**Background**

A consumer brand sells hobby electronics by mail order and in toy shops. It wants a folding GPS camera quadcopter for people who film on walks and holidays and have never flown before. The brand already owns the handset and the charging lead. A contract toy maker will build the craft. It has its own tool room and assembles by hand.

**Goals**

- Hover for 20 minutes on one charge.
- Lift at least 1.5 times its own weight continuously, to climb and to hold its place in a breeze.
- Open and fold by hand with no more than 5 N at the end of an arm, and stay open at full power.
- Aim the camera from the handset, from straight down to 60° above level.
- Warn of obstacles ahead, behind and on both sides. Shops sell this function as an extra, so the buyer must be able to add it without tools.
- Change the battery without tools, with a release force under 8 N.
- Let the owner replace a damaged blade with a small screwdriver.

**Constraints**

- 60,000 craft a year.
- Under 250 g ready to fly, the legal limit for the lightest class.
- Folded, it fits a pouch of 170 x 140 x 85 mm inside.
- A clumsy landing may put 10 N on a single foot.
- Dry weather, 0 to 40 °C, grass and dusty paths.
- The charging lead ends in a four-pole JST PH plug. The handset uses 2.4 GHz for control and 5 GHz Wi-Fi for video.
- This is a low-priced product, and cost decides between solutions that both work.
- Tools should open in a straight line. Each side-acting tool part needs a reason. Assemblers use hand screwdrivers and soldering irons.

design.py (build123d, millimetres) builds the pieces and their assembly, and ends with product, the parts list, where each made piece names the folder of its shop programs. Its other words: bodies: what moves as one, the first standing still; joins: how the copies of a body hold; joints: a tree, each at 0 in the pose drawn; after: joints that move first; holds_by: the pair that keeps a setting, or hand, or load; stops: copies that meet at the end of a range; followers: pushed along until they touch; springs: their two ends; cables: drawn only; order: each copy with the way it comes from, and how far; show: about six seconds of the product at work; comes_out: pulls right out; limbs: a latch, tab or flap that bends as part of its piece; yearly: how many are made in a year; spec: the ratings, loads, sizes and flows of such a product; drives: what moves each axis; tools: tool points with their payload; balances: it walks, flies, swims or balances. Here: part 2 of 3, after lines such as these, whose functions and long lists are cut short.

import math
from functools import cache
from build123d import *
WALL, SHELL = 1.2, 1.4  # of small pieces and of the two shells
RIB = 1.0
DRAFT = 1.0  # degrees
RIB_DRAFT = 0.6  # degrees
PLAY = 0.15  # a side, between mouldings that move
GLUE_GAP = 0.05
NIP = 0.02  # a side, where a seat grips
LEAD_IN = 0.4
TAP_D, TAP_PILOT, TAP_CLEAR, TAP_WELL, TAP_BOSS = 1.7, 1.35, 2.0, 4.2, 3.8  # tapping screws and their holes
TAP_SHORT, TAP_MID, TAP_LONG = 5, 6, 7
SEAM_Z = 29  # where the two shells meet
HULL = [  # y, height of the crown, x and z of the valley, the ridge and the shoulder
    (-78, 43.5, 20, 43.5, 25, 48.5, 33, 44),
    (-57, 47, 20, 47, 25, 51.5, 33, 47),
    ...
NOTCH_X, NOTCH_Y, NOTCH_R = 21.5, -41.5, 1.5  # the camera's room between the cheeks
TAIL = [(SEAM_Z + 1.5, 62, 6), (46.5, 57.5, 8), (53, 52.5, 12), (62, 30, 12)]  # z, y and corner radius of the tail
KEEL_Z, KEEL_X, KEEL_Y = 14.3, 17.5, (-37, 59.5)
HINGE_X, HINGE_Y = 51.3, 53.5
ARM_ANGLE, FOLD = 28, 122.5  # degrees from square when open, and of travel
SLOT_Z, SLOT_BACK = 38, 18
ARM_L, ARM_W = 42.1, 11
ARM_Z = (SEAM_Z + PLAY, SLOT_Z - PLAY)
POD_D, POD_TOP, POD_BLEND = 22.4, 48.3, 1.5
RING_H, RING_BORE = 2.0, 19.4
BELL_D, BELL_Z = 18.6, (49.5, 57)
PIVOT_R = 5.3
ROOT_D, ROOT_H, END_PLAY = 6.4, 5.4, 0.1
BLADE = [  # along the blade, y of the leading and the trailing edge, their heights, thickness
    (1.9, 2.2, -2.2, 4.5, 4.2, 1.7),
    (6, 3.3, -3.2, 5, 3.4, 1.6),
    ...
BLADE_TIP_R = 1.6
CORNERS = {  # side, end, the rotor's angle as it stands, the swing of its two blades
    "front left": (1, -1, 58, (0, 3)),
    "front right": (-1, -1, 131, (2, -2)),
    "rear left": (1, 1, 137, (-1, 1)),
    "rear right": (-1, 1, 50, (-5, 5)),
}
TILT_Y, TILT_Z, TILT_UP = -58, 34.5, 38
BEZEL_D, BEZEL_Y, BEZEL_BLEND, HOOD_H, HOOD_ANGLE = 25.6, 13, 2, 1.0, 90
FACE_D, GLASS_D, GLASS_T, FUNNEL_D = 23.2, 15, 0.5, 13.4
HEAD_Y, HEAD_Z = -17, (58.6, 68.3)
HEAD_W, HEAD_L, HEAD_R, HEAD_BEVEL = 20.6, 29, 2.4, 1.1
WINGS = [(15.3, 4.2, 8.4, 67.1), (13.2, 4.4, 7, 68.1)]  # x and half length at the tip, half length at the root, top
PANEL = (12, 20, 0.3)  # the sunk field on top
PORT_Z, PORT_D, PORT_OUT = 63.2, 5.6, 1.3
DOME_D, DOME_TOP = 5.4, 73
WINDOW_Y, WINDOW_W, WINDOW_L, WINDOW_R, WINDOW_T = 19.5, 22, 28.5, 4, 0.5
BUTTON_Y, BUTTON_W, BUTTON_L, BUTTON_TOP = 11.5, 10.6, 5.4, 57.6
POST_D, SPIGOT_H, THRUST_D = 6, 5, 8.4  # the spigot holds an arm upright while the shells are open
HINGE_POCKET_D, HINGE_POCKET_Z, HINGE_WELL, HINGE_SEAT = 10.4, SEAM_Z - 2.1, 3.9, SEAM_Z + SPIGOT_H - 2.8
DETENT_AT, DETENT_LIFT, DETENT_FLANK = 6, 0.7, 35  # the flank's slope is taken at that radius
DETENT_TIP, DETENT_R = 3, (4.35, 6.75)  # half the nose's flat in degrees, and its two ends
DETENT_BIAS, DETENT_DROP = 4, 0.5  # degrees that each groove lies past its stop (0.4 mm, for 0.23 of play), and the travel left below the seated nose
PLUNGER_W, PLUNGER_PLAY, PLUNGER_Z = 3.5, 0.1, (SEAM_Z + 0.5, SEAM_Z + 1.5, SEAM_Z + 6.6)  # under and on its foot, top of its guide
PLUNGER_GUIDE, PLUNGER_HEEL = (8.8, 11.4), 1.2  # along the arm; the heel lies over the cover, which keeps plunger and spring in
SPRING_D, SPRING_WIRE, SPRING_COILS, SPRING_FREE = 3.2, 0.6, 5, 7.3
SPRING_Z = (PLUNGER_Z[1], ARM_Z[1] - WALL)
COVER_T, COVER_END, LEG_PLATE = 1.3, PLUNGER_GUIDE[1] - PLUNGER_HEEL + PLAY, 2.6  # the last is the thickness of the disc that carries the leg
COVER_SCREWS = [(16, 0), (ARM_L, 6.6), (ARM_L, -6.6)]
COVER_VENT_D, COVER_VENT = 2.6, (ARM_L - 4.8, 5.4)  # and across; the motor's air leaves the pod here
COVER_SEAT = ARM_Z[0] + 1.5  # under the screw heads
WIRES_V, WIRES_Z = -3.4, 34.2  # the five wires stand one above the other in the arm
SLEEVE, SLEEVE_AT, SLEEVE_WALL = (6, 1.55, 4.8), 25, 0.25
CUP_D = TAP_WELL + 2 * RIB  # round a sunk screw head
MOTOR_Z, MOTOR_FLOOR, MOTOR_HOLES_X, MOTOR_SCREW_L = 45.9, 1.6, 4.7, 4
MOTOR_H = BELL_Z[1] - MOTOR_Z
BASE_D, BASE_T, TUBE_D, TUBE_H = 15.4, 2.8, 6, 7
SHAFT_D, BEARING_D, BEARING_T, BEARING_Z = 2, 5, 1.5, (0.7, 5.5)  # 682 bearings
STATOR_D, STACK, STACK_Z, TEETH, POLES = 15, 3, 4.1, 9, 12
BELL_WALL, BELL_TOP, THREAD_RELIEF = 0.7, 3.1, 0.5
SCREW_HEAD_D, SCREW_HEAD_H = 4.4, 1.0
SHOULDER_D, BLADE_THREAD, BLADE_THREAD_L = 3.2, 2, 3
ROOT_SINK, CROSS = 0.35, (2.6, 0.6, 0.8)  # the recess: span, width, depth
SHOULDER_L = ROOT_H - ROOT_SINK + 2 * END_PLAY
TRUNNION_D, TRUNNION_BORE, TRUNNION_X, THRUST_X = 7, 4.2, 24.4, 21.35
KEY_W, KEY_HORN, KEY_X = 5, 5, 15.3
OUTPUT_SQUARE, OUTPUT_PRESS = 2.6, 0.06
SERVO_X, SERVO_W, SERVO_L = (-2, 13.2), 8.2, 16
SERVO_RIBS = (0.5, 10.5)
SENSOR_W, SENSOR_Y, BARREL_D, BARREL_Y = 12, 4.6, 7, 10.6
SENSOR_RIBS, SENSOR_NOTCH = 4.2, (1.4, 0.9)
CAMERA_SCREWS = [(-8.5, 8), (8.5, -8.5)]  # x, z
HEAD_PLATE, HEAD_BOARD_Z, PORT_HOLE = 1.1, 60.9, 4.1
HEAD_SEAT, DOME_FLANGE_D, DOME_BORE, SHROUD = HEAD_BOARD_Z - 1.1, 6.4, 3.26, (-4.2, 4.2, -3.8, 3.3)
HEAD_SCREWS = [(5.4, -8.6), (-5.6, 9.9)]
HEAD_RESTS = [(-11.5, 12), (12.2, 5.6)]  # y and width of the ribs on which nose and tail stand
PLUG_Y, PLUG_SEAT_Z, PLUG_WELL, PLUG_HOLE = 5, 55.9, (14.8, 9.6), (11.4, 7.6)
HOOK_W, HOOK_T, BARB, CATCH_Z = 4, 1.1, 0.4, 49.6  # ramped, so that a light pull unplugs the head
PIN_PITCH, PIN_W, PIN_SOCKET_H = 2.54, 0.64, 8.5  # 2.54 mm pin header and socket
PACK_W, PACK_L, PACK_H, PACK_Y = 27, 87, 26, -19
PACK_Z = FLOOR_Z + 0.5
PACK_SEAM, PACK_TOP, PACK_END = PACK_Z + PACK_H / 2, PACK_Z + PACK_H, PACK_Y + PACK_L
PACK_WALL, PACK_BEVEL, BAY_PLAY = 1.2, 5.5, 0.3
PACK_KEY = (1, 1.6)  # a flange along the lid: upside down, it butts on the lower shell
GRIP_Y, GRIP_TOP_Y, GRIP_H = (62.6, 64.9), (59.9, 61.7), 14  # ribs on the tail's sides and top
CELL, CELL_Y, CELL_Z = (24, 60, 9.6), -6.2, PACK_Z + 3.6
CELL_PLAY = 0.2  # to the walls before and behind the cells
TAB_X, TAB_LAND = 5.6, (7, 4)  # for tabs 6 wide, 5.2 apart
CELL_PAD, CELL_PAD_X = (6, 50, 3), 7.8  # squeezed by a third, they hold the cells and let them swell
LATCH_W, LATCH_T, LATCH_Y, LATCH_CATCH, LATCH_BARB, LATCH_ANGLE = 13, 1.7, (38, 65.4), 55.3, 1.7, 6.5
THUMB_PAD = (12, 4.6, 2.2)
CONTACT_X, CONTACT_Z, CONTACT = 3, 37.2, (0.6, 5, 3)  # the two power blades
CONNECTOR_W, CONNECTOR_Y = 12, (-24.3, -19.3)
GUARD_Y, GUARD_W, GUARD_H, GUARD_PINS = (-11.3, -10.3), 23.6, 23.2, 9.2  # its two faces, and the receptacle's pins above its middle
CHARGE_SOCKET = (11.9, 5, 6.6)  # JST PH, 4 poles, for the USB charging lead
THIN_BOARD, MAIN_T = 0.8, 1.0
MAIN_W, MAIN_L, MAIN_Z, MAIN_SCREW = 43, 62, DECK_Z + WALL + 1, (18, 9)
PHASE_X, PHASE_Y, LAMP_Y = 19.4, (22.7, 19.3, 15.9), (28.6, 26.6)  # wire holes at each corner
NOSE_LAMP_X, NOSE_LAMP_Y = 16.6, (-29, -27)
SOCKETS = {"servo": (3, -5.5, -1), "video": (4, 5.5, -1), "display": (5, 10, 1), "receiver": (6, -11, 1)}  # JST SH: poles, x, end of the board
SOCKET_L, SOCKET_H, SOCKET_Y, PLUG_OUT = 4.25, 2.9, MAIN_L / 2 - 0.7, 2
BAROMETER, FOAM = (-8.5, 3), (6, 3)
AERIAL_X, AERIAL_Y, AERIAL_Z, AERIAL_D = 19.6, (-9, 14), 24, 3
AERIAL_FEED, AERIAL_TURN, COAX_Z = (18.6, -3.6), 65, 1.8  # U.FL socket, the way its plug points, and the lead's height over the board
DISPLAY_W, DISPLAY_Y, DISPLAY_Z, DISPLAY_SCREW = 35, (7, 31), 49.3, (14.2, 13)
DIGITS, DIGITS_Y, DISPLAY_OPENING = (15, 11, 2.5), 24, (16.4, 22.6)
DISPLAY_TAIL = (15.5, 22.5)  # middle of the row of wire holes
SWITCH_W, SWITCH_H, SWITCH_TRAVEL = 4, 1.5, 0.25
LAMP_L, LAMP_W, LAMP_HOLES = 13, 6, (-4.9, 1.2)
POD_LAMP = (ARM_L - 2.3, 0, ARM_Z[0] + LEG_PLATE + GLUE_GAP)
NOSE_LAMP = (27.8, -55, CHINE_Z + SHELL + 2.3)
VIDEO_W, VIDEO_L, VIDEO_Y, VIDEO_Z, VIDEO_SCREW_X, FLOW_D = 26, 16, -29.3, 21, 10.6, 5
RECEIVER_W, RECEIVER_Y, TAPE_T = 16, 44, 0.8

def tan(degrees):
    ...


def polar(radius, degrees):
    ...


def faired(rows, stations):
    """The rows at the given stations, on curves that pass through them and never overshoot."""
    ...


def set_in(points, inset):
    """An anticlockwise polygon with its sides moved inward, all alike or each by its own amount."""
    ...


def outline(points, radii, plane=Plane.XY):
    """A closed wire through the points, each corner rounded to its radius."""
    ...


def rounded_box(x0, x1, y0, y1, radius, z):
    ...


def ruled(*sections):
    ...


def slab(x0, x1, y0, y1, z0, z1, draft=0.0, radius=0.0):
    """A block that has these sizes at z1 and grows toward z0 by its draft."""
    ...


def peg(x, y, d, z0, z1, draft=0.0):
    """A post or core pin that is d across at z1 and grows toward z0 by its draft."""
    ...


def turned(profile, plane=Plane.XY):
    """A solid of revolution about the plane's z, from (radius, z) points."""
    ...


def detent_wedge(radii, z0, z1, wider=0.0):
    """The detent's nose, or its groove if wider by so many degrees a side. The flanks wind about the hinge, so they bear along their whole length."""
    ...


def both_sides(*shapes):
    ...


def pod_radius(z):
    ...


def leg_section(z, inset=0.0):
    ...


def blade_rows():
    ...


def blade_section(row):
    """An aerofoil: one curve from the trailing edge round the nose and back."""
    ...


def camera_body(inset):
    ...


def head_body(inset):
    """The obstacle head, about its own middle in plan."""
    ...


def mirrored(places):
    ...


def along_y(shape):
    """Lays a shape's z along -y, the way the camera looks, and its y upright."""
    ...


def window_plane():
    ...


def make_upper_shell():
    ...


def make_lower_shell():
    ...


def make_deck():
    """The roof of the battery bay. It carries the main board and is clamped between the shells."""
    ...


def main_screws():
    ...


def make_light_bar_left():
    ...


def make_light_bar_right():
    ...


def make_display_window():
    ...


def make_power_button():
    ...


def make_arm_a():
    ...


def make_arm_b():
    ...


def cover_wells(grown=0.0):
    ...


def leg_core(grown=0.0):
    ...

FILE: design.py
def make_arm_cover():
    """Closes the arm from below, keeps the detent in, and carries the leg and the pod's light."""
    top, disc_top = ARM_Z[0] + COVER_T, ARM_Z[0] + LEG_PLATE
    with BuildPart() as cover:
        with BuildSketch(Plane.XY.offset(ARM_Z[0])):
            with Locations((COVER_END, 0)):
                RectangleRounded(ARM_L - COVER_END, ARM_W - 2 * WALL - 2 * PLAY, 1, align=(Align.MIN, Align.CENTER))
        extrude(amount=COVER_T)
        add(peg(ARM_L, 0, POD_D - 2 * WALL - 0.4, ARM_Z[0], disc_top, DRAFT))
        add(ruled(leg_section(0), leg_section(ARM_Z[0])) & peg(ARM_L, 0, POD_D - 2 * WALL - 0.9, ARM_Z[0] + 1, -1, RIB_DRAFT))
        add(peg(*COVER_SCREWS[0], CUP_D, top - 0.3, disc_top))
        # room for the light's solder joints
        add(slab(ARM_L - POD_D / 2, POD_LAMP[0] + LAMP_HOLES[0] + 1.4, -2.4, 2.4, disc_top + 0.1, top, DRAFT), mode=Mode.SUBTRACT)
        add([leg_core(), ruled(leg_section(-0.5, 1.2), leg_section(7.3, 1.45))], mode=Mode.SUBTRACT)
        add(cover_wells() + [peg(x, y, TAP_CLEAR, ARM_Z[0], SLOT_Z) for x, y in COVER_SCREWS], mode=Mode.SUBTRACT)
        add([peg(COVER_VENT[0], side * COVER_VENT[1], COVER_VENT_D, SLOT_Z, SEAM_Z, RIB_DRAFT) for side in (1, -1)], mode=Mode.SUBTRACT)
    return cover.part


def make_detent_plunger():
    """The spring stands on its foot, over the nose; the tall guide behind it takes the side load."""
    (under, seat, top), (front, back), toe = PLUNGER_Z, PLUNGER_GUIDE, DETENT_R[0]
    heel, knee, lean = ARM_Z[0] + COVER_T + DETENT_DROP, DETENT_AT + SPRING_D / 2 + 0.2, (top - under) * tan(RIB_DRAFT)
    with BuildPart() as plunger:
        with BuildSketch(Plane.XZ):
            Polygon((toe, under), (back - PLUNGER_HEEL, under), (back - PLUNGER_HEEL, heel), (back, heel), (back - lean, top - LEAD_IN), (back - lean - LEAD_IN, top),
                    (front + LEAD_IN, top), (front, top - LEAD_IN), (front, seat + 1.4), (knee, seat + 1.4), (knee, seat), (toe, seat), align=None)
        extrude(amount=PLUNGER_W, both=True)
        add(detent_wedge((POST_D / 2, DETENT_R[1]), SEAM_Z - DETENT_LIFT, under))
        add(ruled(*(rounded_box(toe, back + 1, -half, half, 0, z) for z, half in ((SEAM_Z - 1, PLUNGER_W / 2 + 0.015), (top, PLUNGER_W / 2 - lean)))), mode=Mode.INTERSECT)
    return plunger.part


def make_detent_spring():
    with BuildPart() as spring:
        with BuildSketch():
            Circle(SPRING_D / 2)
            Circle(SPRING_D / 2 - SPRING_WIRE, mode=Mode.SUBTRACT)
        extrude(amount=SPRING_Z[1] - SPRING_Z[0])
    return spring.part


def make_wire_sleeve():
    """Shrunk round an arm's wires and glued to its wall, it takes their pull."""
    length, width, height = SLEEVE
    with BuildPart() as sleeve:
        with BuildSketch(Plane.YZ):
            SlotOverall(height, width, rotation=90)
            SlotOverall(height - 2 * SLEEVE_WALL, width - 2 * SLEEVE_WALL, rotation=90, mode=Mode.SUBTRACT)
        extrude(amount=length / 2, both=True)
    return sleeve.part


def make_pod_ring():
    outer, skirt, bore = pod_radius(POD_TOP), pod_radius(POD_TOP) - 1.1 - GLUE_GAP, RING_BORE / 2
    with BuildPart() as ring:
        with BuildSketch(Plane.XZ) as section:
            Polygon((skirt - 1.1, -1.5), (skirt, -1.5), (skirt, 0), (outer, 0), (outer - 0.05, RING_H), (bore, RING_H), (bore, 0.8), (skirt - 1.1, 0.8), align=None)
            fillet(section.vertices().group_by(Axis.Y)[-1].sort_by(Axis.X)[-1], 0.7)
        revolve(axis=Axis.Z)
    return ring.part


# Rotors


@cache
def make_blade_a():
    """Turns anticlockwise, seen from above."""
    with BuildPart() as blade:
        with BuildSketch(Plane.XZ):
            bore, sink = SHOULDER_D / 2 + 0.1, SCREW_HEAD_D / 2 + 0.25
            Polygon((bore + 0.05, 0), (ROOT_D / 2 - 0.06, 0), (ROOT_D / 2, 3.4), (ROOT_D / 2, ROOT_H - 0.25), (ROOT_D / 2 - 0.25, ROOT_H), (sink, ROOT_H), (sink, ROOT_H - ROOT_SINK), (bore, ROOT_H - ROOT_SINK), (bore, 4), align=None)
        revolve(axis=Axis.Z)
        add(Solid.make_loft([blade_section(row) for row in blade_rows()]).cut(peg(0, 0, ROOT_D - 1, 0, ROOT_H + 1)))
        tip, lead_y, trail_y, *_ = BLADE[-1]
        with BuildSketch():
            with Locations((tip, 0)):
                Rectangle(8, 20)
            add(Face(outline([(tip - 5, trail_y - 3), (tip, trail_y + 0.1), (tip, lead_y - 0.1), (tip - 5, lead_y + 3)], [0, BLADE_TIP_R, BLADE_TIP_R, 0])), mode=Mode.SUBTRACT)
        extrude(amount=2 * ROOT_H, mode=Mode.SUBTRACT)
    return blade.part


def make_blade_b():
    with BuildPart() as blade:
        add(make_blade_a())
        mirror(about=Plane.XZ, mode=Mode.REPLACE)
    return blade.part


def blade_screw_profile(thread_d=BLADE_THREAD):
    head, top = SCREW_HEAD_D / 2, SHOULDER_L + SCREW_HEAD_H
    return [(0, -BLADE_THREAD_L), (thread_d / 2 - 0.2, -BLADE_THREAD_L), (thread_d / 2, 0.2 - BLADE_THREAD_L), (thread_d / 2, 0), (SHOULDER_D / 2, 0),
            (SHOULDER_D / 2, SHOULDER_L), (head, SHOULDER_L), (head, top - 0.2), (head - 0.2, top), (0, top)]


def make_blade_screw():
    """Its shoulder seats on the bell and leaves the blade free to swing."""
    with BuildPart() as screw:
        with BuildSketch(Plane.XZ):
            Polygon(*blade_screw_profile(), align=None)
        revolve(axis=Axis.Z)
        with BuildSketch(Plane.XY.offset(SHOULDER_L + SCREW_HEAD_H)):
            Rectangle(CROSS[0], CROSS[1])
            Rectangle(CROSS[1], CROSS[0])
        extrude(amount=-CROSS[2], mode=Mode.SUBTRACT)
    return screw.part


def make_motor_base():
    with BuildPart() as base:
        with BuildSketch():
            Circle(BASE_D / 2)
            with PolarLocations(BASE_D / 2 - 0.6, 4, 45):
                Circle(2.9, mode=Mode.SUBTRACT)
            with GridLocations(2 * MOTOR_HOLES_X, 0, 2, 1):
                Circle(1, mode=Mode.SUBTRACT)
        extrude(amount=BASE_T)
        add(peg(0, 0, TUBE_D, 0, TUBE_H))
        add([peg(0, 0, BEARING_D, 0, BEARING_Z[0] + BEARING_T), peg(0, 0, BEARING_D - 0.8, 0, TUBE_H), peg(0, 0, BEARING_D, BEARING_Z[1], TUBE_H)], mode=Mode.SUBTRACT)
    return base.part


def make_motor_bearing():
    with BuildPart() as bearing:
        add(peg(0, 0, BEARING_D, 0, BEARING_T))
        Hole(SHAFT_D / 2 + 0.02)
        with BuildSketch(Plane.XY, Plane.XY.offset(BEARING_T)):
            Circle(BEARING_D / 2 - 0.4)
            Circle(SHAFT_D / 2 + 0.45, mode=Mode.SUBTRACT)
        extrude(amount=0.15, both=True, mode=Mode.SUBTRACT)
    return bearing.part


@cache
def make_motor_stator():
    with BuildPart() as stator:
        with BuildSketch(Plane.XY.offset(STACK_Z)):
            Circle(STATOR_D / 2)
            Circle(STATOR_D / 2 - 0.6, mode=Mode.SUBTRACT)
            with PolarLocations(STATOR_D / 2, TEETH, 180 / TEETH):
                Rectangle(2, 1.2, mode=Mode.SUBTRACT)
            with PolarLocations(5.2, TEETH):
                Rectangle(4, 1.3)
            Circle(TUBE_D / 2 + 0.7)
            Circle(TUBE_D / 2, mode=Mode.SUBTRACT)
        extrude(amount=STACK)
    return stator.part


def make_motor_coils():
    with BuildPart() as coils:
        with BuildSketch(Plane.YZ.offset(3.9)):
            with Locations((0, STACK_Z + STACK / 2)):
                RectangleRounded(2.6, STACK + 1.5, 1)
                Rectangle(1.3, STACK, mode=Mode.SUBTRACT)
        coil = extrude(amount=2.7, mode=Mode.PRIVATE)
        with PolarLocations(0, TEETH):
            add(coil)
        with BuildSketch(Plane.XY.offset(STACK_Z - 0.9)):
            Circle(4.5)
            Circle(3.8, mode=Mode.SUBTRACT)
        extrude(amount=0.5)
    return coils.part


def make_motor_magnets():
    with BuildPart() as magnets:
        with BuildSketch(Plane.XY.offset(STACK_Z - 0.3)):
            Circle(BELL_D / 2 - BELL_WALL)
            Circle(STATOR_D / 2 + 0.2, mode=Mode.SUBTRACT)
            with PolarLocations(STATOR_D / 2, POLES):
                Rectangle(1.6, 0.7, mode=Mode.SUBTRACT)
        extrude(amount=STACK + 0.6)
    return magnets.part


def make_motor_bell():
    skirt, lid, outer, shaft = BELL_Z[0] - MOTOR_Z, MOTOR_H - BELL_TOP, BELL_D / 2, SHAFT_D / 2
    with BuildPart() as bell:
        with BuildSketch(Plane.XZ):
            Polygon((0, 0.05), (shaft, 0.05), (shaft, 0.25), (0.75, 0.25), (0.75, 0.65), (shaft, 0.65), (shaft, TUBE_H + 0.05), (1.4, TUBE_H + 0.05), (1.4, lid), (outer - BELL_WALL, lid), (outer - BELL_WALL, skirt), (outer, skirt),
                    (outer, MOTOR_H - 0.35), (outer - 0.35, MOTOR_H), (shaft + 0.2, MOTOR_H), (shaft, MOTOR_H - 0.25), (shaft - 0.2, MOTOR_H), (0, MOTOR_H), align=None)
        revolve(axis=Axis.Z)
        vent = Face(outline([(2.2, 0), (7.3, -3.6), (8, 0), (7.3, 3.6)], [1.1, 0.9, 6, 0.9]))
        with BuildSketch(Plane.XY.offset(lid - 0.1)):
            for angle in (55, 125, 235, 305):
                add(vent, rotation=angle)
            with GridLocations(2 * PIVOT_R, 0, 2, 1):
                Circle(BLADE_THREAD / 2)
        extrude(amount=BELL_TOP + 1, mode=Mode.SUBTRACT)
        add(both_sides(peg(PIVOT_R, 0, BLADE_THREAD + 0.15, MOTOR_H - THREAD_RELIEF, MOTOR_H)), mode=Mode.SUBTRACT)
    return bell.part


def make_motor_clip():
    with BuildPart() as clip:
        with BuildSketch(Plane.XY.offset(0.27)):
            Circle(1.7)
            Circle(0.75, mode=Mode.SUBTRACT)
            Rectangle(3, 1.2, align=(Align.MIN, Align.CENTER), mode=Mode.SUBTRACT)
        extrude(amount=0.36)
    return clip.part


# Camera head, about its tilt axis


@cache
def camera_housing():
    collar = [(0, THRUST_X - WALL), (4.7, THRUST_X - WALL), (4.7, THRUST_X - 0.15), (0, THRUST_X + 0.1)]
    with BuildPart() as housing:
        add(camera_body(0))
        add(camera_body(WALL), mode=Mode.SUBTRACT)
        add(both_sides(turned(collar, Plane.YZ)))
        add(turned([(0, 1 - THRUST_X), (TRUNNION_D / 2, 1 - THRUST_X), (TRUNNION_D / 2, 0.1 - TRUNNION_X), (0, -0.1 - TRUNNION_X)], Plane.YZ))
        add([Plane.YZ.location * peg(0, 0, TRUNNION_BORE, -TRUNNION_X - 1, -KEY_X), Plane.YZ.location * peg(0, 0, TRUNNION_D + 0.4, KEY_X, TRUNNION_X)], mode=Mode.SUBTRACT)
    return housing.part


def lens_funnel(grown=0.0):
    face, throat = BEZEL_Y - GLASS_T - GLUE_GAP, BARREL_D / 2 + 0.15
    return along_y(turned([(0, BARREL_Y - 0.8 - grown), (throat + grown, BARREL_Y - 0.8 - grown), (FUNNEL_D / 2 + grown, face - grown * 0.7), (0, face - grown * 0.7)]))

def make_camera_front():
    side, edge, seat = SERVO_W / 2 - NIP, SENSOR_W / 2 + NIP, SENSOR_Y + THIN_BOARD + GLUE_GAP
    with BuildPart() as fittings:
        add([along_y(peg(x, z, TAP_BOSS, BEZEL_Y, 0, RIB_DRAFT)) for x, z in CAMERA_SCREWS])
        # four stepped ribs seat the module and keep its horizon level; a fifth enters its notch, so it fits one way up
        for z in (SENSOR_RIBS, -SENSOR_RIBS):
            steps = [(edge - 1.2, seat), (edge, seat), (edge, SENSOR_Y), (edge + 0.3, SENSOR_Y - 0.3), (edge + 1.2, SENSOR_Y - 0.3), (edge + 1.3, BEZEL_Y), (edge - 1.3, BEZEL_Y)]
            add(both_sides(along_y(ruled(*(Wire.make_polygon([(x, z + way * (RIB / 2 + (y - SENSOR_Y) * tan(RIB_DRAFT)), y) for x, y in steps]) for way in (-1, 1))))))
        add(along_y(slab(-RIB / 2, RIB / 2, edge - SENSOR_NOTCH[1] + PLAY, edge + 1.2, BEZEL_Y, SENSOR_Y, RIB_DRAFT)))
        add(along_y(slab(SERVO_RIBS[1] - RIB / 2, SERVO_RIBS[1] + RIB / 2, -3, 9, BEZEL_Y, side, RIB_DRAFT)))
        add(lens_funnel(WALL))
        add(camera_body(WALL / 2), mode=Mode.INTERSECT)
    with BuildPart() as front:
        add(camera_housing())
        split(bisect_by=Plane.XZ)
        add(fittings.part)
        # hoods above and below the bezel
        for middle in (90, 270):
            rim = [(FACE_D / 2 + 0.3, BEZEL_Y - 1), (BEZEL_D / 2, BEZEL_Y - 6), (BEZEL_D / 2 + 0.6, BEZEL_Y - 6),
                   (BEZEL_D / 2 + 0.35, BEZEL_Y + HOOD_H - 0.3), (BEZEL_D / 2, BEZEL_Y + HOOD_H), (FACE_D / 2 + 0.35, BEZEL_Y + HOOD_H)]
            hood = Solid.revolve(Face(Wire.make_polygon([(r, 0, z) for r, z in rim])), HOOD_ANGLE, Axis.Z)
            add(along_y(hood.rotate(Axis.Z, middle - HOOD_ANGLE / 2)).cut(camera_body(WALL / 2)))
        add([along_y(peg(0, 0, FACE_D + 0.2, BEZEL_Y - GLASS_T - GLUE_GAP, BEZEL_Y + 2)), lens_funnel(), along_y(peg(0, 0, BARREL_D + 0.3, SENSOR_Y, BEZEL_Y))], mode=Mode.SUBTRACT)
        add([along_y(peg(x, z, TAP_PILOT, -1, 7.5)) for x, z in CAMERA_SCREWS], mode=Mode.SUBTRACT)
    return front.part


def camera_wells(grown=0.0):
    return [along_y(peg(x, z, TAP_WELL + 2 * grown, -BEZEL_Y, grown - WALL, RIB_DRAFT)) for x, z in CAMERA_SCREWS]


def make_camera_back():
    side = SERVO_W / 2 - NIP
    with BuildPart() as fittings:
        # the servo's cradle; the head's two screws clamp it between this and the front's rib
        add([along_y(slab(x - RIB / 2, x + RIB / 2, -16, 16, -BEZEL_Y, -0.3, RIB_DRAFT)) for x in SERVO_RIBS])
        add(along_y(slab(SERVO_X[0] - RIB - 0.1, SERVO_X[0] - 0.1, 3, 9, -BEZEL_Y, -1.5, RIB_DRAFT)))
        add(along_y(slab(SERVO_X[0] + 0.5, SERVO_X[1], -side, SERVO_L - SERVO_W + side, 1, -side, RIB_DRAFT)), mode=Mode.SUBTRACT)
        add([along_y(peg(x, z, CUP_D, -BEZEL_Y, 0, RIB_DRAFT)) for x, z in CAMERA_SCREWS])
        add(camera_body(WALL / 2), mode=Mode.INTERSECT)
    with BuildPart() as back:
        add(camera_housing())
        split(bisect_by=Plane.XZ, keep=Keep.BOTTOM)
        add(fittings.part)
        add(camera_wells() + [along_y(peg(x, z, TAP_CLEAR, -5, 1)) for x, z in CAMERA_SCREWS], mode=Mode.SUBTRACT)
    return back.part


def make_lens_bezel():
    with BuildPart() as bezel:
        with BuildSketch():
            Circle(FACE_D / 2)
            Circle(GLASS_D / 2 + 0.1, mode=Mode.SUBTRACT)
        extrude(amount=GLASS_T)
    return bezel.part


def make_lens_window():
    with BuildPart() as glass:
        with BuildSketch():
            Circle(GLASS_D / 2)
        extrude(amount=GLASS_T)
    return glass.part


def make_tilt_key():
    """Pressed on the servo's square output, it is the head's left journal; its horn is gripped in the cheek. Its z is the tilt axis."""
    shoulder, socket = NOTCH_X - 0.05, (OUTPUT_SQUARE - OUTPUT_PRESS) / 2
    with BuildPart() as key:
        add(peg(0, 0, TRUNNION_D + 0.1, shoulder, KEY_X, RIB_DRAFT))
        with BuildSketch(Plane.XY.offset(shoulder)):
            with Locations((-KEY_W / 2, 0)):
                RectangleRounded(KEY_W / 2 + KEY_HORN, KEY_W, 0.6, align=(Align.MIN, Align.CENTER))
        extrude(amount=TRUNNION_X - shoulder)
        chamfer(key.edges().group_by(Axis.Z)[0] + key.edges().group_by(Axis.Z)[-1], 0.3)
        add([slab(-socket, socket, -socket, socket, KEY_X, KEY_X + 2.9), slab(-socket, socket, -socket, socket, KEY_X - 0.1, KEY_X + 0.3, 45)], mode=Mode.SUBTRACT)
        add(peg(0, 0, 2.6, TRUNNION_X + 1, KEY_X + 4.1, RIB_DRAFT), mode=Mode.SUBTRACT)
    return key.part


def make_servo_case():
    with BuildPart() as case:
        with BuildSketch(Plane.YZ.offset(SERVO_X[0])):
            with Locations((0, (SERVO_L - SERVO_W) / 2)):
                RectangleRounded(SERVO_W, SERVO_L, 0.8)
        extrude(amount=SERVO_X[1] - SERVO_X[0])
        with BuildSketch(Plane.YZ.offset(SERVO_X[1])):
            Circle(3.6)
            with Locations((0, 4)):
                Circle(1.9)
        extrude(amount=KEY_X - SERVO_X[1] - 0.2)
        add(Plane.YZ.location * peg(0, 0, 3.9, SERVO_X[1] - 3, KEY_X), mode=Mode.SUBTRACT)
    return case.part


def make_servo_output():
    with BuildPart() as output:
        add(peg(0, 0, 3.8, SERVO_X[1] - 2.95, KEY_X))
        with BuildSketch(Plane.XY.offset(KEY_X)):
            RectangleRounded(OUTPUT_SQUARE, OUTPUT_SQUARE, 0.3)
        extrude(amount=2.7)
    return output.part


def make_camera_module():
    with BuildPart() as module:
        with BuildSketch(Plane.XZ.offset(SENSOR_Y)):
            RectangleRounded(SENSOR_W, SENSOR_W, 1)
            with Locations((0, SENSOR_W / 2)):
                Rectangle(*SENSOR_NOTCH, align=(Align.CENTER, Align.MAX), mode=Mode.SUBTRACT)
        extrude(amount=THIN_BOARD)
        with BuildSketch(Plane.XZ.offset(SENSOR_Y)):
            RectangleRounded(8.4, 8.4, 0.6)
        extrude(amount=3)
        add(along_y(peg(0, 0, BARREL_D, SENSOR_Y, BARREL_Y)))
        add(along_y(peg(0, 0, BARREL_D - 1.6, BARREL_Y - 1, BARREL_Y)), mode=Mode.SUBTRACT)
    return module.part


def make_camera_lens():
    radius = BARREL_D / 2 - 0.8
    with BuildPart() as lens:
        with BuildSketch(Plane.XY):
            with BuildLine():
                Polyline((0, -BARREL_Y - 0.8), (0, 1 - BARREL_Y), (radius, 1 - BARREL_Y), (radius, 0.3 - BARREL_Y))
                TangentArc((0, -BARREL_Y - 0.8), (radius, 0.3 - BARREL_Y), tangent=(1, 0))
            make_face()
        revolve(axis=Axis.Y)
    return lens.part


# Obstacle head


def ports():
    """The four ports: where each leaves the cap, and the way it looks."""
    return [Plane(polar(reach - 0.07, angle) + Vector(0, 0, PORT_Z), z_dir=polar(1, angle)) for reach, angle in ((WINGS[0][0], 0), (HEAD_L / 2, 90), (WINGS[0][0], 180), (HEAD_L / 2, 270))]


def port_holes():
    return [port.location * peg(0, 0, PORT_HOLE, -WALL - 0.3, 1) for port in ports()]


def make_obstacle_cap():
    board_top, ceiling = HEAD_BOARD_Z + THIN_BOARD, HEAD_Z[1] - PANEL[2] - WALL
    with BuildPart() as cap:
        add(head_body(0))
        add(head_body(WALL), mode=Mode.SUBTRACT)
        add(slab(-PANEL[0] / 2, PANEL[0] / 2, -PANEL[1] / 2, PANEL[1] / 2, HEAD_Z[1] + 0.2, HEAD_Z[1] - PANEL[2], 55, 1.2), mode=Mode.SUBTRACT)
        add([peg(x, y, TAP_BOSS, ceiling + 0.3, board_top, RIB_DRAFT) for x, y in HEAD_SCREWS])
        add([peg(x, y, TAP_PILOT, board_top - 1, ceiling) for x, y in HEAD_SCREWS], mode=Mode.SUBTRACT)
        # a shroud keeps the emitters' own light off the receiver
        around = [edge + way * (RIB + 0.1) for edge, way in zip(SHROUD, (-1, 1, -1, 1))]
        add(slab(*around, ceiling + 0.3, board_top + 0.1, RIB_DRAFT).cut(slab(*SHROUD, board_top, ceiling + 0.3, RIB_DRAFT)))
        add([peg(0, 0, DOME_D + 0.2, ceiling - 1, DOME_TOP), *port_holes()], mode=Mode.SUBTRACT)
    return cap.part


def head_wells(grown=0.0):
    return [peg(x, y, TAP_WELL + 2 * grown, HEAD_Z[0] - 0.5, HEAD_SEAT + grown) for x, y in HEAD_SCREWS]


def hook_windows():
    """Over the barbs, for the steel that forms their 45 degree ramps."""
    edge, top = PLUG_HOLE[1] / 2 + 0.06, HEAD_Z[0] + 2
    lean = (top - CATCH_Z) * tan(RIB_DRAFT)
    return hooks([(edge - 0.1, CATCH_Z + 0.08), (edge + 1, CATCH_Z - 1.02), (edge + 1 + lean, top), (edge - 0.1 - lean, top)], HOOK_W + 0.6)


def hooks(section, width):
    """A (y, z) section about the plug's middle, on both sides of it."""
    return [ruled(*(Wire.make_polygon([(end * (width / 2 + (z - CATCH_Z) * tan(RIB_DRAFT)), PLUG_Y + side * y, z) for y, z in section]) for end in (-1, 1))) for side in (1, -1)]


def make_obstacle_base():
    foot, edge = HEAD_Z[0], PLUG_HOLE[1] / 2 + 0.06
    plan = head_body(WALL + PLAY).faces().sort_by(Axis.Z)[0]
    with BuildPart() as base:
        with BuildSketch(Plane.XY.offset(foot)):
            add(plan.moved(Pos(0, 0, -plan.center().Z)))
            with Locations((0, PLUG_Y)):
                Rectangle(4 * PIN_PITCH + 0.3, PIN_PITCH + 0.3, mode=Mode.SUBTRACT)
        extrude(amount=HEAD_PLATE)
        add([peg(x, y, CUP_D, foot + 0.5, HEAD_BOARD_Z) for x, y in HEAD_SCREWS])
        # nose and tail rest on the hull's crown, so a finger's push doesn't reach the pins
        for y, width in HEAD_RESTS:
            ends = [(at, faired(HULL, [HEAD_Y + at])[0][1] + 0.02) for at in (y - RIB / 2, y + RIB / 2)]
            section = [*ends, (ends[1][0] + 0.06, foot + 0.5), (ends[0][0] - 0.06, foot + 0.5)]
            add(ruled(*(Wire.make_polygon([(way * (width / 2 - (foot - z) * tan(DRAFT)), v, z) for v, z in section]) for way in (-1, 1))))
        # two feet and two hooks make the plug
        add(both_sides(slab(PLUG_WELL[0] / 2 - 1.35, PLUG_WELL[0] / 2 - 0.15, PLUG_Y - 2.5, PLUG_Y + 2.5, foot + 0.5, PLUG_SEAT_Z, RIB_DRAFT)))
        back = edge - 0.1 - HOOK_T
        add(hooks([(back - 0.12, foot + 0.5), (back, CATCH_Z - 2), (edge - 0.25, CATCH_Z - 2), (edge + BARB, CATCH_Z - 0.7), (edge + BARB, foot + 0.5)], HOOK_W))
        add(head_wells() + hook_windows() + [peg(x, y, TAP_CLEAR, foot, PORT_Z) for x, y in HEAD_SCREWS], mode=Mode.SUBTRACT)
    return base.part


def make_obstacle_dome():
    seat, radius = HEAD_Z[1] - PANEL[2] - WALL - GLUE_GAP, DOME_D / 2
    middle, bore = DOME_TOP - radius, DOME_BORE / 2
    with BuildPart() as dome:
        with BuildSketch(Plane.XZ):
            with BuildLine():
                Polyline((bore, middle), (bore + 0.09, seat - RIB), (DOME_FLANGE_D / 2, seat - RIB), (DOME_FLANGE_D / 2, seat), (radius + 0.05, seat), (radius, middle))
                RadiusArc((0, DOME_TOP), (radius, middle), radius)
                Line((0, DOME_TOP), (0, middle + bore))
                RadiusArc((0, middle + bore), (bore, middle), bore)
            make_face()
        revolve(axis=Axis.Z)
    return dome.part


def make_echo_mirror():
    """Its round back sits in the dome's crown. The bright 90 degree cone hangs above the cap's rim and turns level echoes from all round down on the receiver."""
    radius = DOME_BORE / 2 - GLUE_GAP
    with BuildPart() as cone:
        with BuildSketch(Plane.XZ):
            with BuildLine():
                Polyline((0, radius), (0, 0.15 - radius), (0.15, 0.15 - radius), (radius, 0))
                RadiusArc((0, radius), (radius, 0), radius)
            make_face()
        revolve(axis=Axis.Z)
    return cone.part


def make_port_lens():
    outer, spigot = PORT_D / 2, PORT_HOLE / 2 - GLUE_GAP
    with BuildPart() as lens:
        with BuildSketch(Plane.XZ):
            Polygon((0, -0.3), (spigot - RIB, -0.3), (spigot - RIB, -WALL), (spigot - 0.2, -WALL), (spigot, 0.2 - WALL), (spigot, 0.05), (outer, 0.05), (outer, PORT_OUT - 0.25), (outer - 0.25, PORT_OUT),
                    (outer - 0.6, PORT_OUT), (outer - 0.9, PORT_OUT - 0.55), (0, PORT_OUT - 0.4), align=None)
        revolve(axis=Axis.Z)
    return lens.part


def pin_places():
    return [((k - 1.5) * PIN_PITCH, 0) for k in range(4)]


def make_pin_header():
    """Its fourth pin is pulled and the socket's fourth way plugged, so the head goes on one way only."""
    with BuildPart() as header:
        Box(4 * PIN_PITCH, PIN_PITCH, PIN_PITCH, align=(Align.CENTER, Align.CENTER, Align.MAX))
        with BuildSketch(Plane.XY.offset(-11)):
            with Locations(*pin_places()[:3]):
                Rectangle(PIN_W, PIN_W)
        extrude(amount=13)
    return header.part


def make_pin_socket():
    with BuildPart() as socket:
        Box(4 * PIN_PITCH, PIN_PITCH, PIN_SOCKET_H, align=(Align.CENTER, Align.CENTER, Align.MIN))
        with Locations(*pin_places()):
            Box(0.6, 0.3, 4)
        with Locations(*((x, y, PIN_SOCKET_H) for x, y in pin_places()[:3])):
            Box(PIN_W + 0.06, PIN_W + 0.06, 12, mode=Mode.SUBTRACT)
    return socket.part


# Battery


def pack_half(half, inset):
    end = PACK_SEAM + half * (PACK_H / 2 - inset)
    start = PACK_SEAM - half * bool(inset)

    def level(z, less=0.0, back=0.0):
        lean = inset + less + (z - PACK_SEAM) * half * tan(RIB_DRAFT)
        return rounded_box(lean - PACK_W / 2, PACK_W / 2 - lean, PACK_Y + lean, PACK_END - lean - back, 2 - inset - less / 2, z)

    edge, bevel = 0.6 - inset / 4, PACK_BEVEL - inset / 2
    if half > 0:
        return ruled(level(start), level(end - bevel), level(end - edge, 0, bevel - edge), level(end, edge, bevel - edge))
    return ruled(level(start), level(end + edge), level(end, edge))


def charge_opening():
    """In the pack's nose, where the bay covers it in flight."""
    with BuildPart() as opening:
        with BuildSketch(Plane.XZ.offset(1 - PACK_Y)):
            with Locations((0, PACK_SEAM)):
                Rectangle(CHARGE_SOCKET[0] + 0.4, CHARGE_SOCKET[1] + 0.4)
        extrude(amount=-PACK_WALL - 1.3)
    return opening.part


def funnel(y0, y1, mouth, throat):
    """A tapered way for each power blade, from one width and height at y0 to another at y1."""
    ends = [outline([(CONTACT_X + u * w / 2, CONTACT_Z + v * h / 2) for u, v in ((-1, -1), (1, -1), (1, 1), (-1, 1))], [0] * 4, Plane.XZ.offset(-y)) for y, (w, h) in ((y0, mouth), (y1, throat))]
    return both_sides(ruled(*ends))


def contact_slots():
    return funnel(PACK_Y - 0.6, PACK_Y + PACK_WALL + 0.3, (3, 5.4), (1.1, 3.9))


def pack_walls(half):
    """What both halves have: inside, the stops of board and cells and the wall between plus and minus tabs; outside, the grip."""
    inner, root, rim = PACK_W / 2 - PACK_WALL + 0.2, PACK_SEAM + half * (PACK_H / 2 - PACK_WALL + 0.3), PACK_SEAM + half * 0.1
    board, front, rear = GUARD_Y[1] + 0.15, CELL_Y - CELL_PLAY, CELL_Y + CELL[1] + CELL_PLAY
    walls = both_sides(*(slab(GUARD_W / 2 - 1.4, inner, y, y + RIB, root, rim, RIB_DRAFT) for y in (board, front - RIB)))
    walls += [slab(-RIB / 2, RIB / 2, board, front, root, rim, RIB_DRAFT), slab(-inner, inner, front - RIB, front, root, PACK_SEAM + half * 6.8, RIB_DRAFT)]
    walls += both_sides(slab(LATCH_W / 2 + 1.3, inner, rear + 0.1, rear + 0.1 + RIB, root, rim, RIB_DRAFT))
    return walls + both_sides(*(slab(PACK_W / 2 - 0.6, PACK_W / 2 + PACK_KEY[0] - 0.1, y, y + RIB, PACK_SEAM, PACK_SEAM + half * GRIP_H / 2, RIB_DRAFT) for y in GRIP_Y))


def latch_stop():
    """The height that the latch's tip reaches."""
    return PACK_Z + LATCH_T / 2 + Vector(LATCH_Y[1] - LATCH_Y[0], LATCH_T / 2).rotate(Axis.Z, LATCH_ANGLE).Y + 0.02


def make_battery_lid():
    ceiling, rear, side = PACK_TOP - PACK_WALL, CELL_Y + CELL[1] + CELL_PLAY + 0.1, PACK_W / 2
    with BuildPart() as lid:
        add(pack_half(1, 0))
        add(pack_half(1, PACK_WALL), mode=Mode.SUBTRACT)
        add(pack_walls(1))
        # ribs beside the receptacle
        add(both_sides(slab(CONNECTOR_W / 2 + 0.1, CONNECTOR_W / 2 + 0.1 + RIB, PACK_Y + 0.6, GUARD_Y[0] - 2.3, ceiling + 0.3, CONTACT_Z - 2.5, RIB_DRAFT)))
        # the wall behind the cells reaches down over the latch; the rib that backs it is the latch's stop
        with BuildPart(mode=Mode.PRIVATE) as spine:
            add(slab(-LATCH_W / 2 - 1, LATCH_W / 2 + 1, rear, rear + RIB, PACK_TOP, latch_stop(), RIB_DRAFT))
            add(slab(-LATCH_W / 2 - 2, LATCH_W / 2 + 2, rear, rear + RIB, PACK_TOP, PACK_SEAM + 0.1, RIB_DRAFT))
            add(slab(-RIB / 2, RIB / 2, rear + RIB / 2, LATCH_Y[1] + 0.2, PACK_TOP, latch_stop(), RIB_DRAFT))
            add([pack_half(1, PACK_WALL / 2).fuse(slab(-side, side, rear - 1, PACK_END, PACK_Z, PACK_SEAM))], mode=Mode.INTERSECT)
        add(spine.part)
        # the key along both sides, and two ridges opposite the thumb pad
        key = [(side - 0.5, PACK_Y + 2), (side + PACK_KEY[0], PACK_Y + 3), (side + PACK_KEY[0], TAIL[0][1] - 0.6), (side - 0.5, TAIL[0][1] - 0.6)]
        add(both_sides(ruled(*(outline(set_in(key, rise * tan(DRAFT)), [0] * 4, Plane.XY.offset(PACK_SEAM + rise)) for rise in (0, PACK_KEY[1])))))
        with BuildSketch(Plane.YZ):
            with Locations(*((y, PACK_TOP) for y in GRIP_TOP_Y)):
                Circle(0.6)
        extrude(amount=THUMB_PAD[0] / 2 + 2, both=True)
        add([charge_opening(), *contact_slots()], mode=Mode.SUBTRACT)
    return lid.part


def thumb_pad(inset=0.0):
    width, length, height = THUMB_PAD
    return slab(inset - width / 2, width / 2 - inset, LATCH_Y[1] - length + inset, LATCH_Y[1] - 0.1 - inset, PACK_Z + (LATCH_T + 0.2 if inset else 0.3), PACK_Z - height + inset, DRAFT)


def make_battery_tray():
    floor, inner, tongue = PACK_Z + PACK_WALL, PACK_W / 2 - PACK_WALL, LATCH_W / 2
    with BuildPart() as tray:
        add(pack_half(-1, 0))
        add(pack_half(-1, PACK_WALL), mode=Mode.SUBTRACT)
        add(pack_walls(-1))
        # ribs under the cells, and tabs that line the lid up; the front pair closes the board's slots
        add(both_sides(slab(8, 8 + WALL, CELL_Y - 0.6, CELL_Y + CELL[1] + 0.6, floor - 0.3, CELL_Z - GLUE_GAP)))
        for y in (GUARD_Y[0] - 4.25, LATCH_Y[1] - 6):
            add(both_sides(slab(inner - 1.18, inner - 0.05, y, y + 4, PACK_SEAM - 3, PACK_SEAM + 1.5, RIB_DRAFT)))
            add(both_sides(slab(inner - 1.24, inner + 0.3, y - 0.1, y + 4.1, floor - 0.3, PACK_SEAM - 0.2, 0.55)))
        # the latch: a tongue with a barb, and a ribbed thumb pad that stands below the keel
        add(slab(-8.5, 8.5, LATCH_Y[0] - 5, LATCH_Y[0] + 0.5, floor - 0.3, PACK_Z + LATCH_T))
        add(slab(-tongue, tongue, LATCH_Y[0], LATCH_Y[1], floor - 0.3, PACK_Z + LATCH_T))
        with BuildSketch(Plane.XY.offset(PACK_Z - 0.1)):
            with Locations((0, LATCH_Y[0])):
                Rectangle(LATCH_W + 2, LATCH_Y[1] - LATCH_Y[0] + 1, align=(Align.CENTER, Align.MIN))
                Rectangle(LATCH_W, LATCH_Y[1] - LATCH_Y[0], align=(Align.CENTER, Align.MIN), mode=Mode.SUBTRACT)
        extrude(amount=LATCH_T + 0.2, mode=Mode.SUBTRACT)
        add(thumb_pad())
        with BuildSketch(Plane.YZ):
            Polygon((LATCH_CATCH - 4, PACK_Z), (LATCH_CATCH - 0.6, PACK_Z - LATCH_BARB), (LATCH_CATCH, PACK_Z - LATCH_BARB), (LATCH_CATCH, PACK_Z), align=None)
            with Locations(*((LATCH_Y[1] - 0.8 - 1.55 * k, PACK_Z - THUMB_PAD[2] + 0.1) for k in range(3))):
                Circle(0.5)
        extrude(amount=tongue - 0.8, both=True)
        add([thumb_pad(PACK_WALL), charge_opening()], mode=Mode.SUBTRACT)
    return tray.part


def make_cell():
    with BuildPart() as cell:
        with BuildSketch(Plane.XZ):
            RectangleRounded(CELL[0], CELL[2], 1.5, align=(Align.CENTER, Align.MIN))
        extrude(amount=-CELL[1])
    return cell.part


def make_cell_pad():
    with BuildPart() as pad:
        with BuildSketch():
            RectangleRounded(*CELL_PAD[:2], 1)
        extrude(amount=CELL_PAD[2])
    return pad.part


def make_battery_receptacle():
    """Soldered on the protection board, which takes the blades' push."""
    face, slot = PACK_Y + PACK_WALL + 0.25, (CONTACT[0] + 0.06, CONTACT[2] + 0.9)
    with BuildPart() as receptacle:
        add(slab(-CONNECTOR_W / 2, CONNECTOR_W / 2, face, GUARD_Y[0], CONTACT_Z - 2.8, PACK_SEAM + GUARD_H / 2))
        add([along_y(peg(x, PACK_SEAM + z, 1.5, -GUARD_Y[0], -GUARD_Y[1] - 0.6)) for x, z in guard_holes()])
        with Locations(*((side * CONTACT_X, PACK_Y, CONTACT_Z) for side in (1, -1))):
            Box(slot[0], 2 * CONTACT[1] + 1, slot[1], mode=Mode.SUBTRACT)
        add(funnel(face, face + 0.8, (slot[0] + 1.1, slot[1] + 0.6), slot), mode=Mode.SUBTRACT)
    return receptacle.part


def make_battery_connector():
    with BuildPart() as connector:
        add(slab(-CONNECTOR_W / 2, CONNECTOR_W / 2, *CONNECTOR_Y, CONTACT_Z - 2.6, MAIN_Z))
        with Locations(*((side * CONTACT_X, CONNECTOR_Y[1] + CONTACT[1] / 2, CONTACT_Z) for side in (1, -1))):
            Box(*CONTACT)
        chamfer(connector.edges().group_by(Axis.Y)[-1], 0.2)
        add([peg(side * CONTACT_X, sum(CONNECTOR_Y) / 2, 1.5, MAIN_Z, MAIN_Z + MAIN_T + 1) for side in (1, -1)])
    return connector.part


def make_charging_socket():
    width, depth, height = CHARGE_SOCKET
    with BuildPart() as socket:
        Box(width, depth, height, align=(Align.CENTER, Align.CENTER, Align.MIN))
        with BuildSketch(Plane.XY.offset(height)):
            Rectangle(width - 3.1, 3.6)
            with Locations((0, 1.8)):
                Rectangle(3, 1.4)
            with GridLocations(2, 0, 4, 1):
                Rectangle(0.5, 0.5, mode=Mode.SUBTRACT)
        extrude(amount=1.8 - height, mode=Mode.SUBTRACT)
    return socket.part


# Boards, bare, each about its own middle, but the display's at its place in plan


def corner_holes():
    """The main board's wire holes at each arm: three for the motor, then two for the light."""
    return {corner: [(side * PHASE_X, end * y) for y in PHASE_Y + LAMP_Y] for corner, (side, end, *_) in CORNERS.items()}


def make_main_board():
    with BuildPart() as board:
        with BuildSketch():
            RectangleRounded(MAIN_W, MAIN_L, 1.5)
            with Locations(*main_screws()):
                Circle(TAP_CLEAR / 2, mode=Mode.SUBTRACT)
            with Locations(*mirrored([(CONTACT_X, sum(CONNECTOR_Y) / 2)])):
                Circle(0.9, mode=Mode.SUBTRACT)
            with Locations(*((x, HEAD_Y + PLUG_Y) for x, _ in pin_places()), *(hole for holes in corner_holes().values() for hole in holes[:3])):
                Circle(0.5, mode=Mode.SUBTRACT)
            with Locations(*(hole for holes in corner_holes().values() for hole in holes[3:]), *mirrored([(NOSE_LAMP_X, y) for y in NOSE_LAMP_Y])):
                Circle(0.35, mode=Mode.SUBTRACT)
        extrude(amount=MAIN_T)
    return board.part


def display_holes():
    return [(DISPLAY_TAIL[0], DISPLAY_TAIL[1] + 1.8 * (k - 2)) for k in range(SOCKETS["display"][0])]


def make_display_board():
    with BuildPart() as board:
        with BuildSketch():
            with Locations((0, sum(DISPLAY_Y) / 2)):
                RectangleRounded(DISPLAY_W, DISPLAY_Y[1] - DISPLAY_Y[0], 1.5)
            with Locations(*mirrored([DISPLAY_SCREW])):
                Circle(TAP_CLEAR / 2, mode=Mode.SUBTRACT)
            with Locations(*display_holes()):
                Circle(0.35, mode=Mode.SUBTRACT)
        extrude(amount=THIN_BOARD)
    return board.part


def make_light_board():
    with BuildPart() as board:
        with BuildSketch():
            RectangleRounded(LAMP_L, LAMP_W, 1)
            with Locations(*((LAMP_HOLES[0], side * LAMP_HOLES[1]) for side in (1, -1))):
                Circle(0.35, mode=Mode.SUBTRACT)
        extrude(amount=THIN_BOARD)
    return board.part


def obstacle_board_outline():
    x, y, wing, tip = HEAD_W / 2 - WALL - 0.5, HEAD_L / 2 - WALL - 0.5, WINGS[0][0] - WALL - 0.7, WINGS[0][1] - 1.2
    right = [(x - 1, -y), (x, 1 - y), (x, -tip - wing + x + 0.8), (wing, -tip), (wing, tip), (x, tip + wing - x - 0.8), (x, y - 1), (x - 1, y)]
    return right + [(-u, -v) for u, v in right]


def make_obstacle_board():
    with BuildPart() as board:
        with BuildSketch():
            Polygon(*obstacle_board_outline(), align=None)
            with Locations(*HEAD_SCREWS):
                Circle(TAP_CLEAR / 2, mode=Mode.SUBTRACT)
            with Locations(*((x, PLUG_Y) for x, _ in pin_places())):
                Circle(0.5, mode=Mode.SUBTRACT)
        extrude(amount=THIN_BOARD)
    return board.part


def guard_holes():
    """For the receptacle's pins: plus, minus."""
    return mirrored([(CONTACT_X, GUARD_PINS)])


def tab_roots():
    """x and z where the tabs leave the cells: the lower cell's minus and plus, then the upper one's, which lies the other way up."""
    return [(side * TAB_X, CELL_Z + (k + 0.5) * CELL[2]) for k, side in ((0, 1), (0, -1), (1, -1), (1, 1))]


def tab_lands():
    """On the board's back; each tab is bent down on its own."""
    return [(x, z - PACK_SEAM - TAB_LAND[1] / 2) for x, z in tab_roots()]


def make_protection_board():
    with BuildPart() as board:
        with BuildSketch():
            RectangleRounded(GUARD_W, GUARD_H, 1)
            with Locations(*guard_holes()):
                Circle(0.9, mode=Mode.SUBTRACT)
        extrude(amount=GUARD_Y[1] - GUARD_Y[0])
    return board.part


# Bought electronics and small pads


def make_socket(poles):
    """JST SH side entry header, its mouth at y = 0 and open toward +y."""
    with BuildPart() as socket:
        Box(poles + 2, SOCKET_L, SOCKET_H, align=(Align.CENTER, Align.MAX, Align.MIN))
        with Locations((0, 0, SOCKET_H / 2)):
            Box(poles + 0.96, 6, 2.04, mode=Mode.SUBTRACT)
            with Locations((0, 0, 1.1)):
                Box(1.04, 6, 0.34, mode=Mode.SUBTRACT)
    return socket.part


def make_plug(poles):
    with BuildPart() as plug:
        with Locations((0, -2.95, SOCKET_H / 2)):
            Box(poles + 1, 2.95 + PLUG_OUT, 2, align=(Align.CENTER, Align.MIN, Align.CENTER))
            with Locations((0, 0, 1.1)):
                Box(1, 2.95 + PLUG_OUT, 0.3, align=(Align.CENTER, Align.MIN, Align.CENTER))
        with Locations((0, PLUG_OUT - 0.5, SOCKET_H / 2)):
            Box(poles + 2, 1, 2.7)
    return plug.part


def make_video_module():
    with BuildPart() as module:
        with BuildSketch():
            RectangleRounded(VIDEO_W, VIDEO_L, 1)
            with GridLocations(2 * VIDEO_SCREW_X, 0, 2, 1):
                Circle(TAP_CLEAR / 2, mode=Mode.SUBTRACT)
        extrude(amount=THIN_BOARD)
        add([slab(-7.5, 7.5, -3, 7, THIN_BOARD, THIN_BOARD + 1.8), slab(-8, -0.5, -7.5, -4, THIN_BOARD, THIN_BOARD + 2.5), slab(2.5, 8.5, -7.5, -4, THIN_BOARD, THIN_BOARD + 2.5)])
        # the flow camera looks down through the belly
        add([slab(-3.5, 3.5, -3.5, 3.5, -2.5, 0), peg(0, 0, FLOW_D, KEEL_Z - VIDEO_Z + 0.3, 0)])
        add(peg(0, 0, 2.6, KEEL_Z - VIDEO_Z, KEEL_Z - VIDEO_Z + 0.8), mode=Mode.SUBTRACT)
    return module.part


def make_receiver():
    with BuildPart() as receiver:
        Box(RECEIVER_W - 1, RECEIVER_W - 1, 1.2, align=(Align.CENTER, Align.CENTER, Align.MIN))
        with Locations((0, 0, 1.6)):
            Box(RECEIVER_W, RECEIVER_W, THIN_BOARD)
        with BuildSketch(Plane.XY.offset(2)):
            RectangleRounded(15, 15, 1.5)
        extrude(amount=3)
        add(peg(0, 1, 2, 5, 5.4))
    return receiver.part


def make_receiver_tape():
    with BuildPart() as tape:
        with BuildSketch():
            RectangleRounded(RECEIVER_W - 1, RECEIVER_W - 1, 1.5)
        extrude(amount=TAPE_T)
    return tape.part


def make_barometer_foam():
    with BuildPart() as foam:
        with BuildSketch():
            RectangleRounded(FOAM[0], FOAM[0], 1)
        extrude(amount=FOAM[1])
    return foam.part


def make_aerial():
    with BuildPart() as aerial:
        add(along_y(peg(0, 0, AERIAL_D, -AERIAL_Y[1], -AERIAL_Y[0])))
        add(along_y(peg(0, 0, 1, -AERIAL_Y[1] - 14, -AERIAL_Y[1])))
    return aerial.part


def make_aerial_socket():
    """U.FL receptacle."""
    with BuildPart() as socket:
        Box(2.6, 2.6, 0.35, align=(Align.CENTER, Align.CENTER, Align.MIN))
        add(peg(0, 0, 2, 0, 1.25))
        add(peg(0, 0, 1.6, 0.35, 1.25).cut(peg(0, 0, 0.5, 0, 1.25)), mode=Mode.SUBTRACT)
    return socket.part


def make_aerial_plug():
    """U.FL plug, crimped on core and braid; the lead leaves along x."""
    with BuildPart() as plug:
        add([peg(0, 0, 2.6, 0.35, 2.4), slab(0, 3.2, -0.7, 0.7, COAX_Z - 0.55, COAX_Z + 0.55)])
        add(peg(0, 0, 2 - NIP, 0.35, 1.25), mode=Mode.SUBTRACT)
    return plug.part


def make_digits():
    """Two seven-segment digits in a moulded light guide."""
    with BuildPart() as digits:
        Box(*DIGITS, align=(Align.CENTER, Align.CENTER, Align.MIN))
        with BuildSketch(Plane.XY.offset(DIGITS[2])):
            with Locations((-1.6, 0), (4, 0)):
                with GridLocations(0, 3.8, 1, 3):
                    Rectangle(2.6, 0.8)
                with GridLocations(3.8, 3.8, 2, 2):
                    Rectangle(0.8, 2.8)
        extrude(amount=-0.4, mode=Mode.SUBTRACT)
    return digits.part


def make_switch_case():
    with BuildPart() as case:
        Box(SWITCH_W, SWITCH_W, 1.1, align=(Align.CENTER, Align.CENTER, Align.MIN))
        add([peg(0, 0, 2.7, 0.3, 0.9), peg(0, 0, 2.1, 0.3, 1.2)], mode=Mode.SUBTRACT)
    return case.part

def make_switch_plunger():
    with BuildPart() as plunger:
        add([peg(0, 0, 2.6, 0.3 + SWITCH_TRAVEL, 0.88), peg(0, 0, 2, 0.3 + SWITCH_TRAVEL, SWITCH_H)])
    return plunger.part


def make_screw(d, length, head_d, head_h, point):
    """A pan head screw with a cross recess."""
    with BuildPart() as screw:
        with BuildSketch(Plane.XZ):
            Polygon((0, -length), (max(d / 2 - point, 0.15), -length), (d / 2, point - length), (d / 2, 0), (head_d / 2, 0), (head_d / 2, 0.55 * head_h), (0.33 * head_d, head_h), (0, head_h), align=None)
        revolve(axis=Axis.Z)
        with BuildSketch(Plane.XY.offset(head_h)):
            Rectangle(d, 0.45)
            Rectangle(0.45, d)
        extrude(amount=-0.65 * head_h, mode=Mode.SUBTRACT)
    return screw.part


# Places


def on_arm(corner, u, v, z):
    """A point given along and across an open arm."""
    side, end = CORNERS[corner][:2]
    p = Vector(HINGE_X, HINGE_Y) + Vector(u, v).rotate(Axis.Z, ARM_ANGLE)
    return [side * p.X, end * p.Y, z]


def hand(corner):
    """A on the diagonal whose rotors turn anticlockwise, B on the other."""
    return "A" if CORNERS[corner][0] * CORNERS[corner][1] > 0 else "B"


def arm_place(corner):
    side, end = CORNERS[corner][:2]
    return Pos(side * HINGE_X, end * HINGE_Y) * Rot(0, 0, end * (90 - side * (90 - ARM_ANGLE)))


def rotor_place(corner):
    return Pos(on_arm(corner, ARM_L, 0, MOTOR_Z)) * Rot(0, 0, CORNERS[corner][2])


def pivot_places(corner):
    return [rotor_place(corner) * Rot(0, 0, 180 * k) * Pos(PIVOT_R, 0, MOTOR_H) * Rot(0, 0, swing) for k, swing in enumerate(CORNERS[corner][3])]


def socket_place(name):
    _, x, end = SOCKETS[name]
    return Pos(x, end * SOCKET_Y, MAIN_Z + MAIN_T) * Rot(0, 0, 90 - 90 * end)


CAMERA_PLACE = Pos(0, TILT_Y, TILT_Z) * Rot(-TILT_UP, 0, 0)
KEY_PLACE = Pos(0, TILT_Y, TILT_Z) * Rot(0, 90, 0)
HEAD_PLACE = Pos(0, HEAD_Y, 0)
NOSE_LAMP_PLACES = [Pos(side * NOSE_LAMP[0], *NOSE_LAMP[1:]) * Rot(0, 0, -90) for side in (1, -1)]
GUARD_PLACE = Pos(0, GUARD_Y[1], PACK_SEAM) * Rot(90, 0, 0)
FEED_PLACE = Pos(*AERIAL_FEED, MAIN_Z + MAIN_T)
HEAD_DOWN = Rot(180, 0, 0)

if __name__ == "__main__":
    arms = [arm_place(corner) for corner in CORNERS]
    motors = [arm * Pos(ARM_L, 0, MOTOR_Z) for arm in arms]
    rotors = [rotor_place(corner) for corner in CORNERS]
    pivots = {side: [place for corner in CORNERS if hand(corner) == side for place in pivot_places(corner)] for side in "AB"}
    arm_a, arm_b, cover, ring, sleeve, lamp = make_arm_a(), make_arm_b(), make_arm_cover(), make_pod_ring(), make_wire_sleeve(), make_light_board()
    base, bearing, stator, coils, magnets, bell, clip = make_motor_base(), make_motor_bearing(), make_motor_stator(), make_motor_coils(), make_motor_magnets(), make_motor_bell(), make_motor_clip()
    blade_a, blade_b, blade_screw, port_lens, cell, aerial = make_blade_a(), make_blade_b(), make_blade_screw(), make_port_lens(), make_cell(), make_aerial()
    short_screw, mid_screw, long_screw = (make_screw(TAP_D, length, 3.2, 1.4, 1.36) for length in (TAP_SHORT, TAP_MID, TAP_LONG))
    plunger, spring, cell_pad = make_detent_plunger(), make_detent_spring(), make_cell_pad()
    motor_screw = make_screw(2, MOTOR_SCREW_L, 4, 1.6, 0.24)
    assembly = Compound(children=[
        Pos(0, 0, 0) * make_lower_shell(),  # Lower shell-1
        Pos(0, 0, 0) * make_upper_shell(),  # Upper shell-1
        Pos(0, 0, 0) * make_deck(),  # Deck-1
        Pos(0, 0, 0) * make_light_bar_left(),  # Left light bar-1
        Pos(0, 0, 0) * make_light_bar_right(),  # Right light bar-1
        window_plane().location * Pos(0, 0, -WINDOW_T) * make_display_window(),  # Display window-1
        Pos(0, BUTTON_Y, 0) * make_power_button(),  # Power button-1
        *[arm_place(corner) * arm_a for corner in CORNERS if hand(corner) == "A"],  # Arm A
        *[arm_place(corner) * arm_b for corner in CORNERS if hand(corner) == "B"],  # Arm B
        *[arm * cover for arm in arms],  # Arm cover
        *[arm * plunger for arm in arms],  # Detent plunger
        *[arm * Pos(DETENT_AT, 0, SPRING_Z[0]) * spring for arm in arms],  # Detent spring
        *[arm * Pos(ARM_L, 0, POD_TOP) * ring for arm in arms],  # Pod ring
        *[Pos(on_arm(corner, SLEEVE_AT, WIRES_V, WIRES_Z)) * Rot(arm_place(corner).orientation) * sleeve for corner in CORNERS],  # Wire sleeve
        *[place * lamp for place in [arm * Pos(POD_LAMP) for arm in arms] + NOSE_LAMP_PLACES],  # Light board
        *[motor * base for motor in motors],  # Motor base
        *[motor * Pos(0, 0, z) * bearing for motor in motors for z in BEARING_Z],  # Motor bearing
        *[motor * stator for motor in motors],  # Motor stator
        *[motor * coils for motor in motors],  # Motor coils
        *[rotor * bell for rotor in rotors],  # Motor bell
        *[rotor * magnets for rotor in rotors],  # Motor magnets
        *[rotor * clip for rotor in rotors],  # Motor clip
        *[motor * Pos(side * MOTOR_HOLES_X, 0, -MOTOR_FLOOR) * HEAD_DOWN * motor_screw for motor in motors for side in (1, -1)],  # Motor screw
        *[pivot * Pos(0, 0, END_PLAY) * blade_a for pivot in pivots["A"]],  # Blade A
        *[pivot * Pos(0, 0, END_PLAY) * blade_b for pivot in pivots["B"]],  # Blade B
        *[pivot * blade_screw for corner in CORNERS for pivot in pivot_places(corner)],  # Blade screw
        *[arm * Pos(x, y, COVER_SEAT) * HEAD_DOWN * short_screw for arm in arms for x, y in COVER_SCREWS],  # Cover screw
        *[arm * Pos(0, 0, HINGE_SEAT) * HEAD_DOWN * long_screw for arm in arms],  # Hinge screw
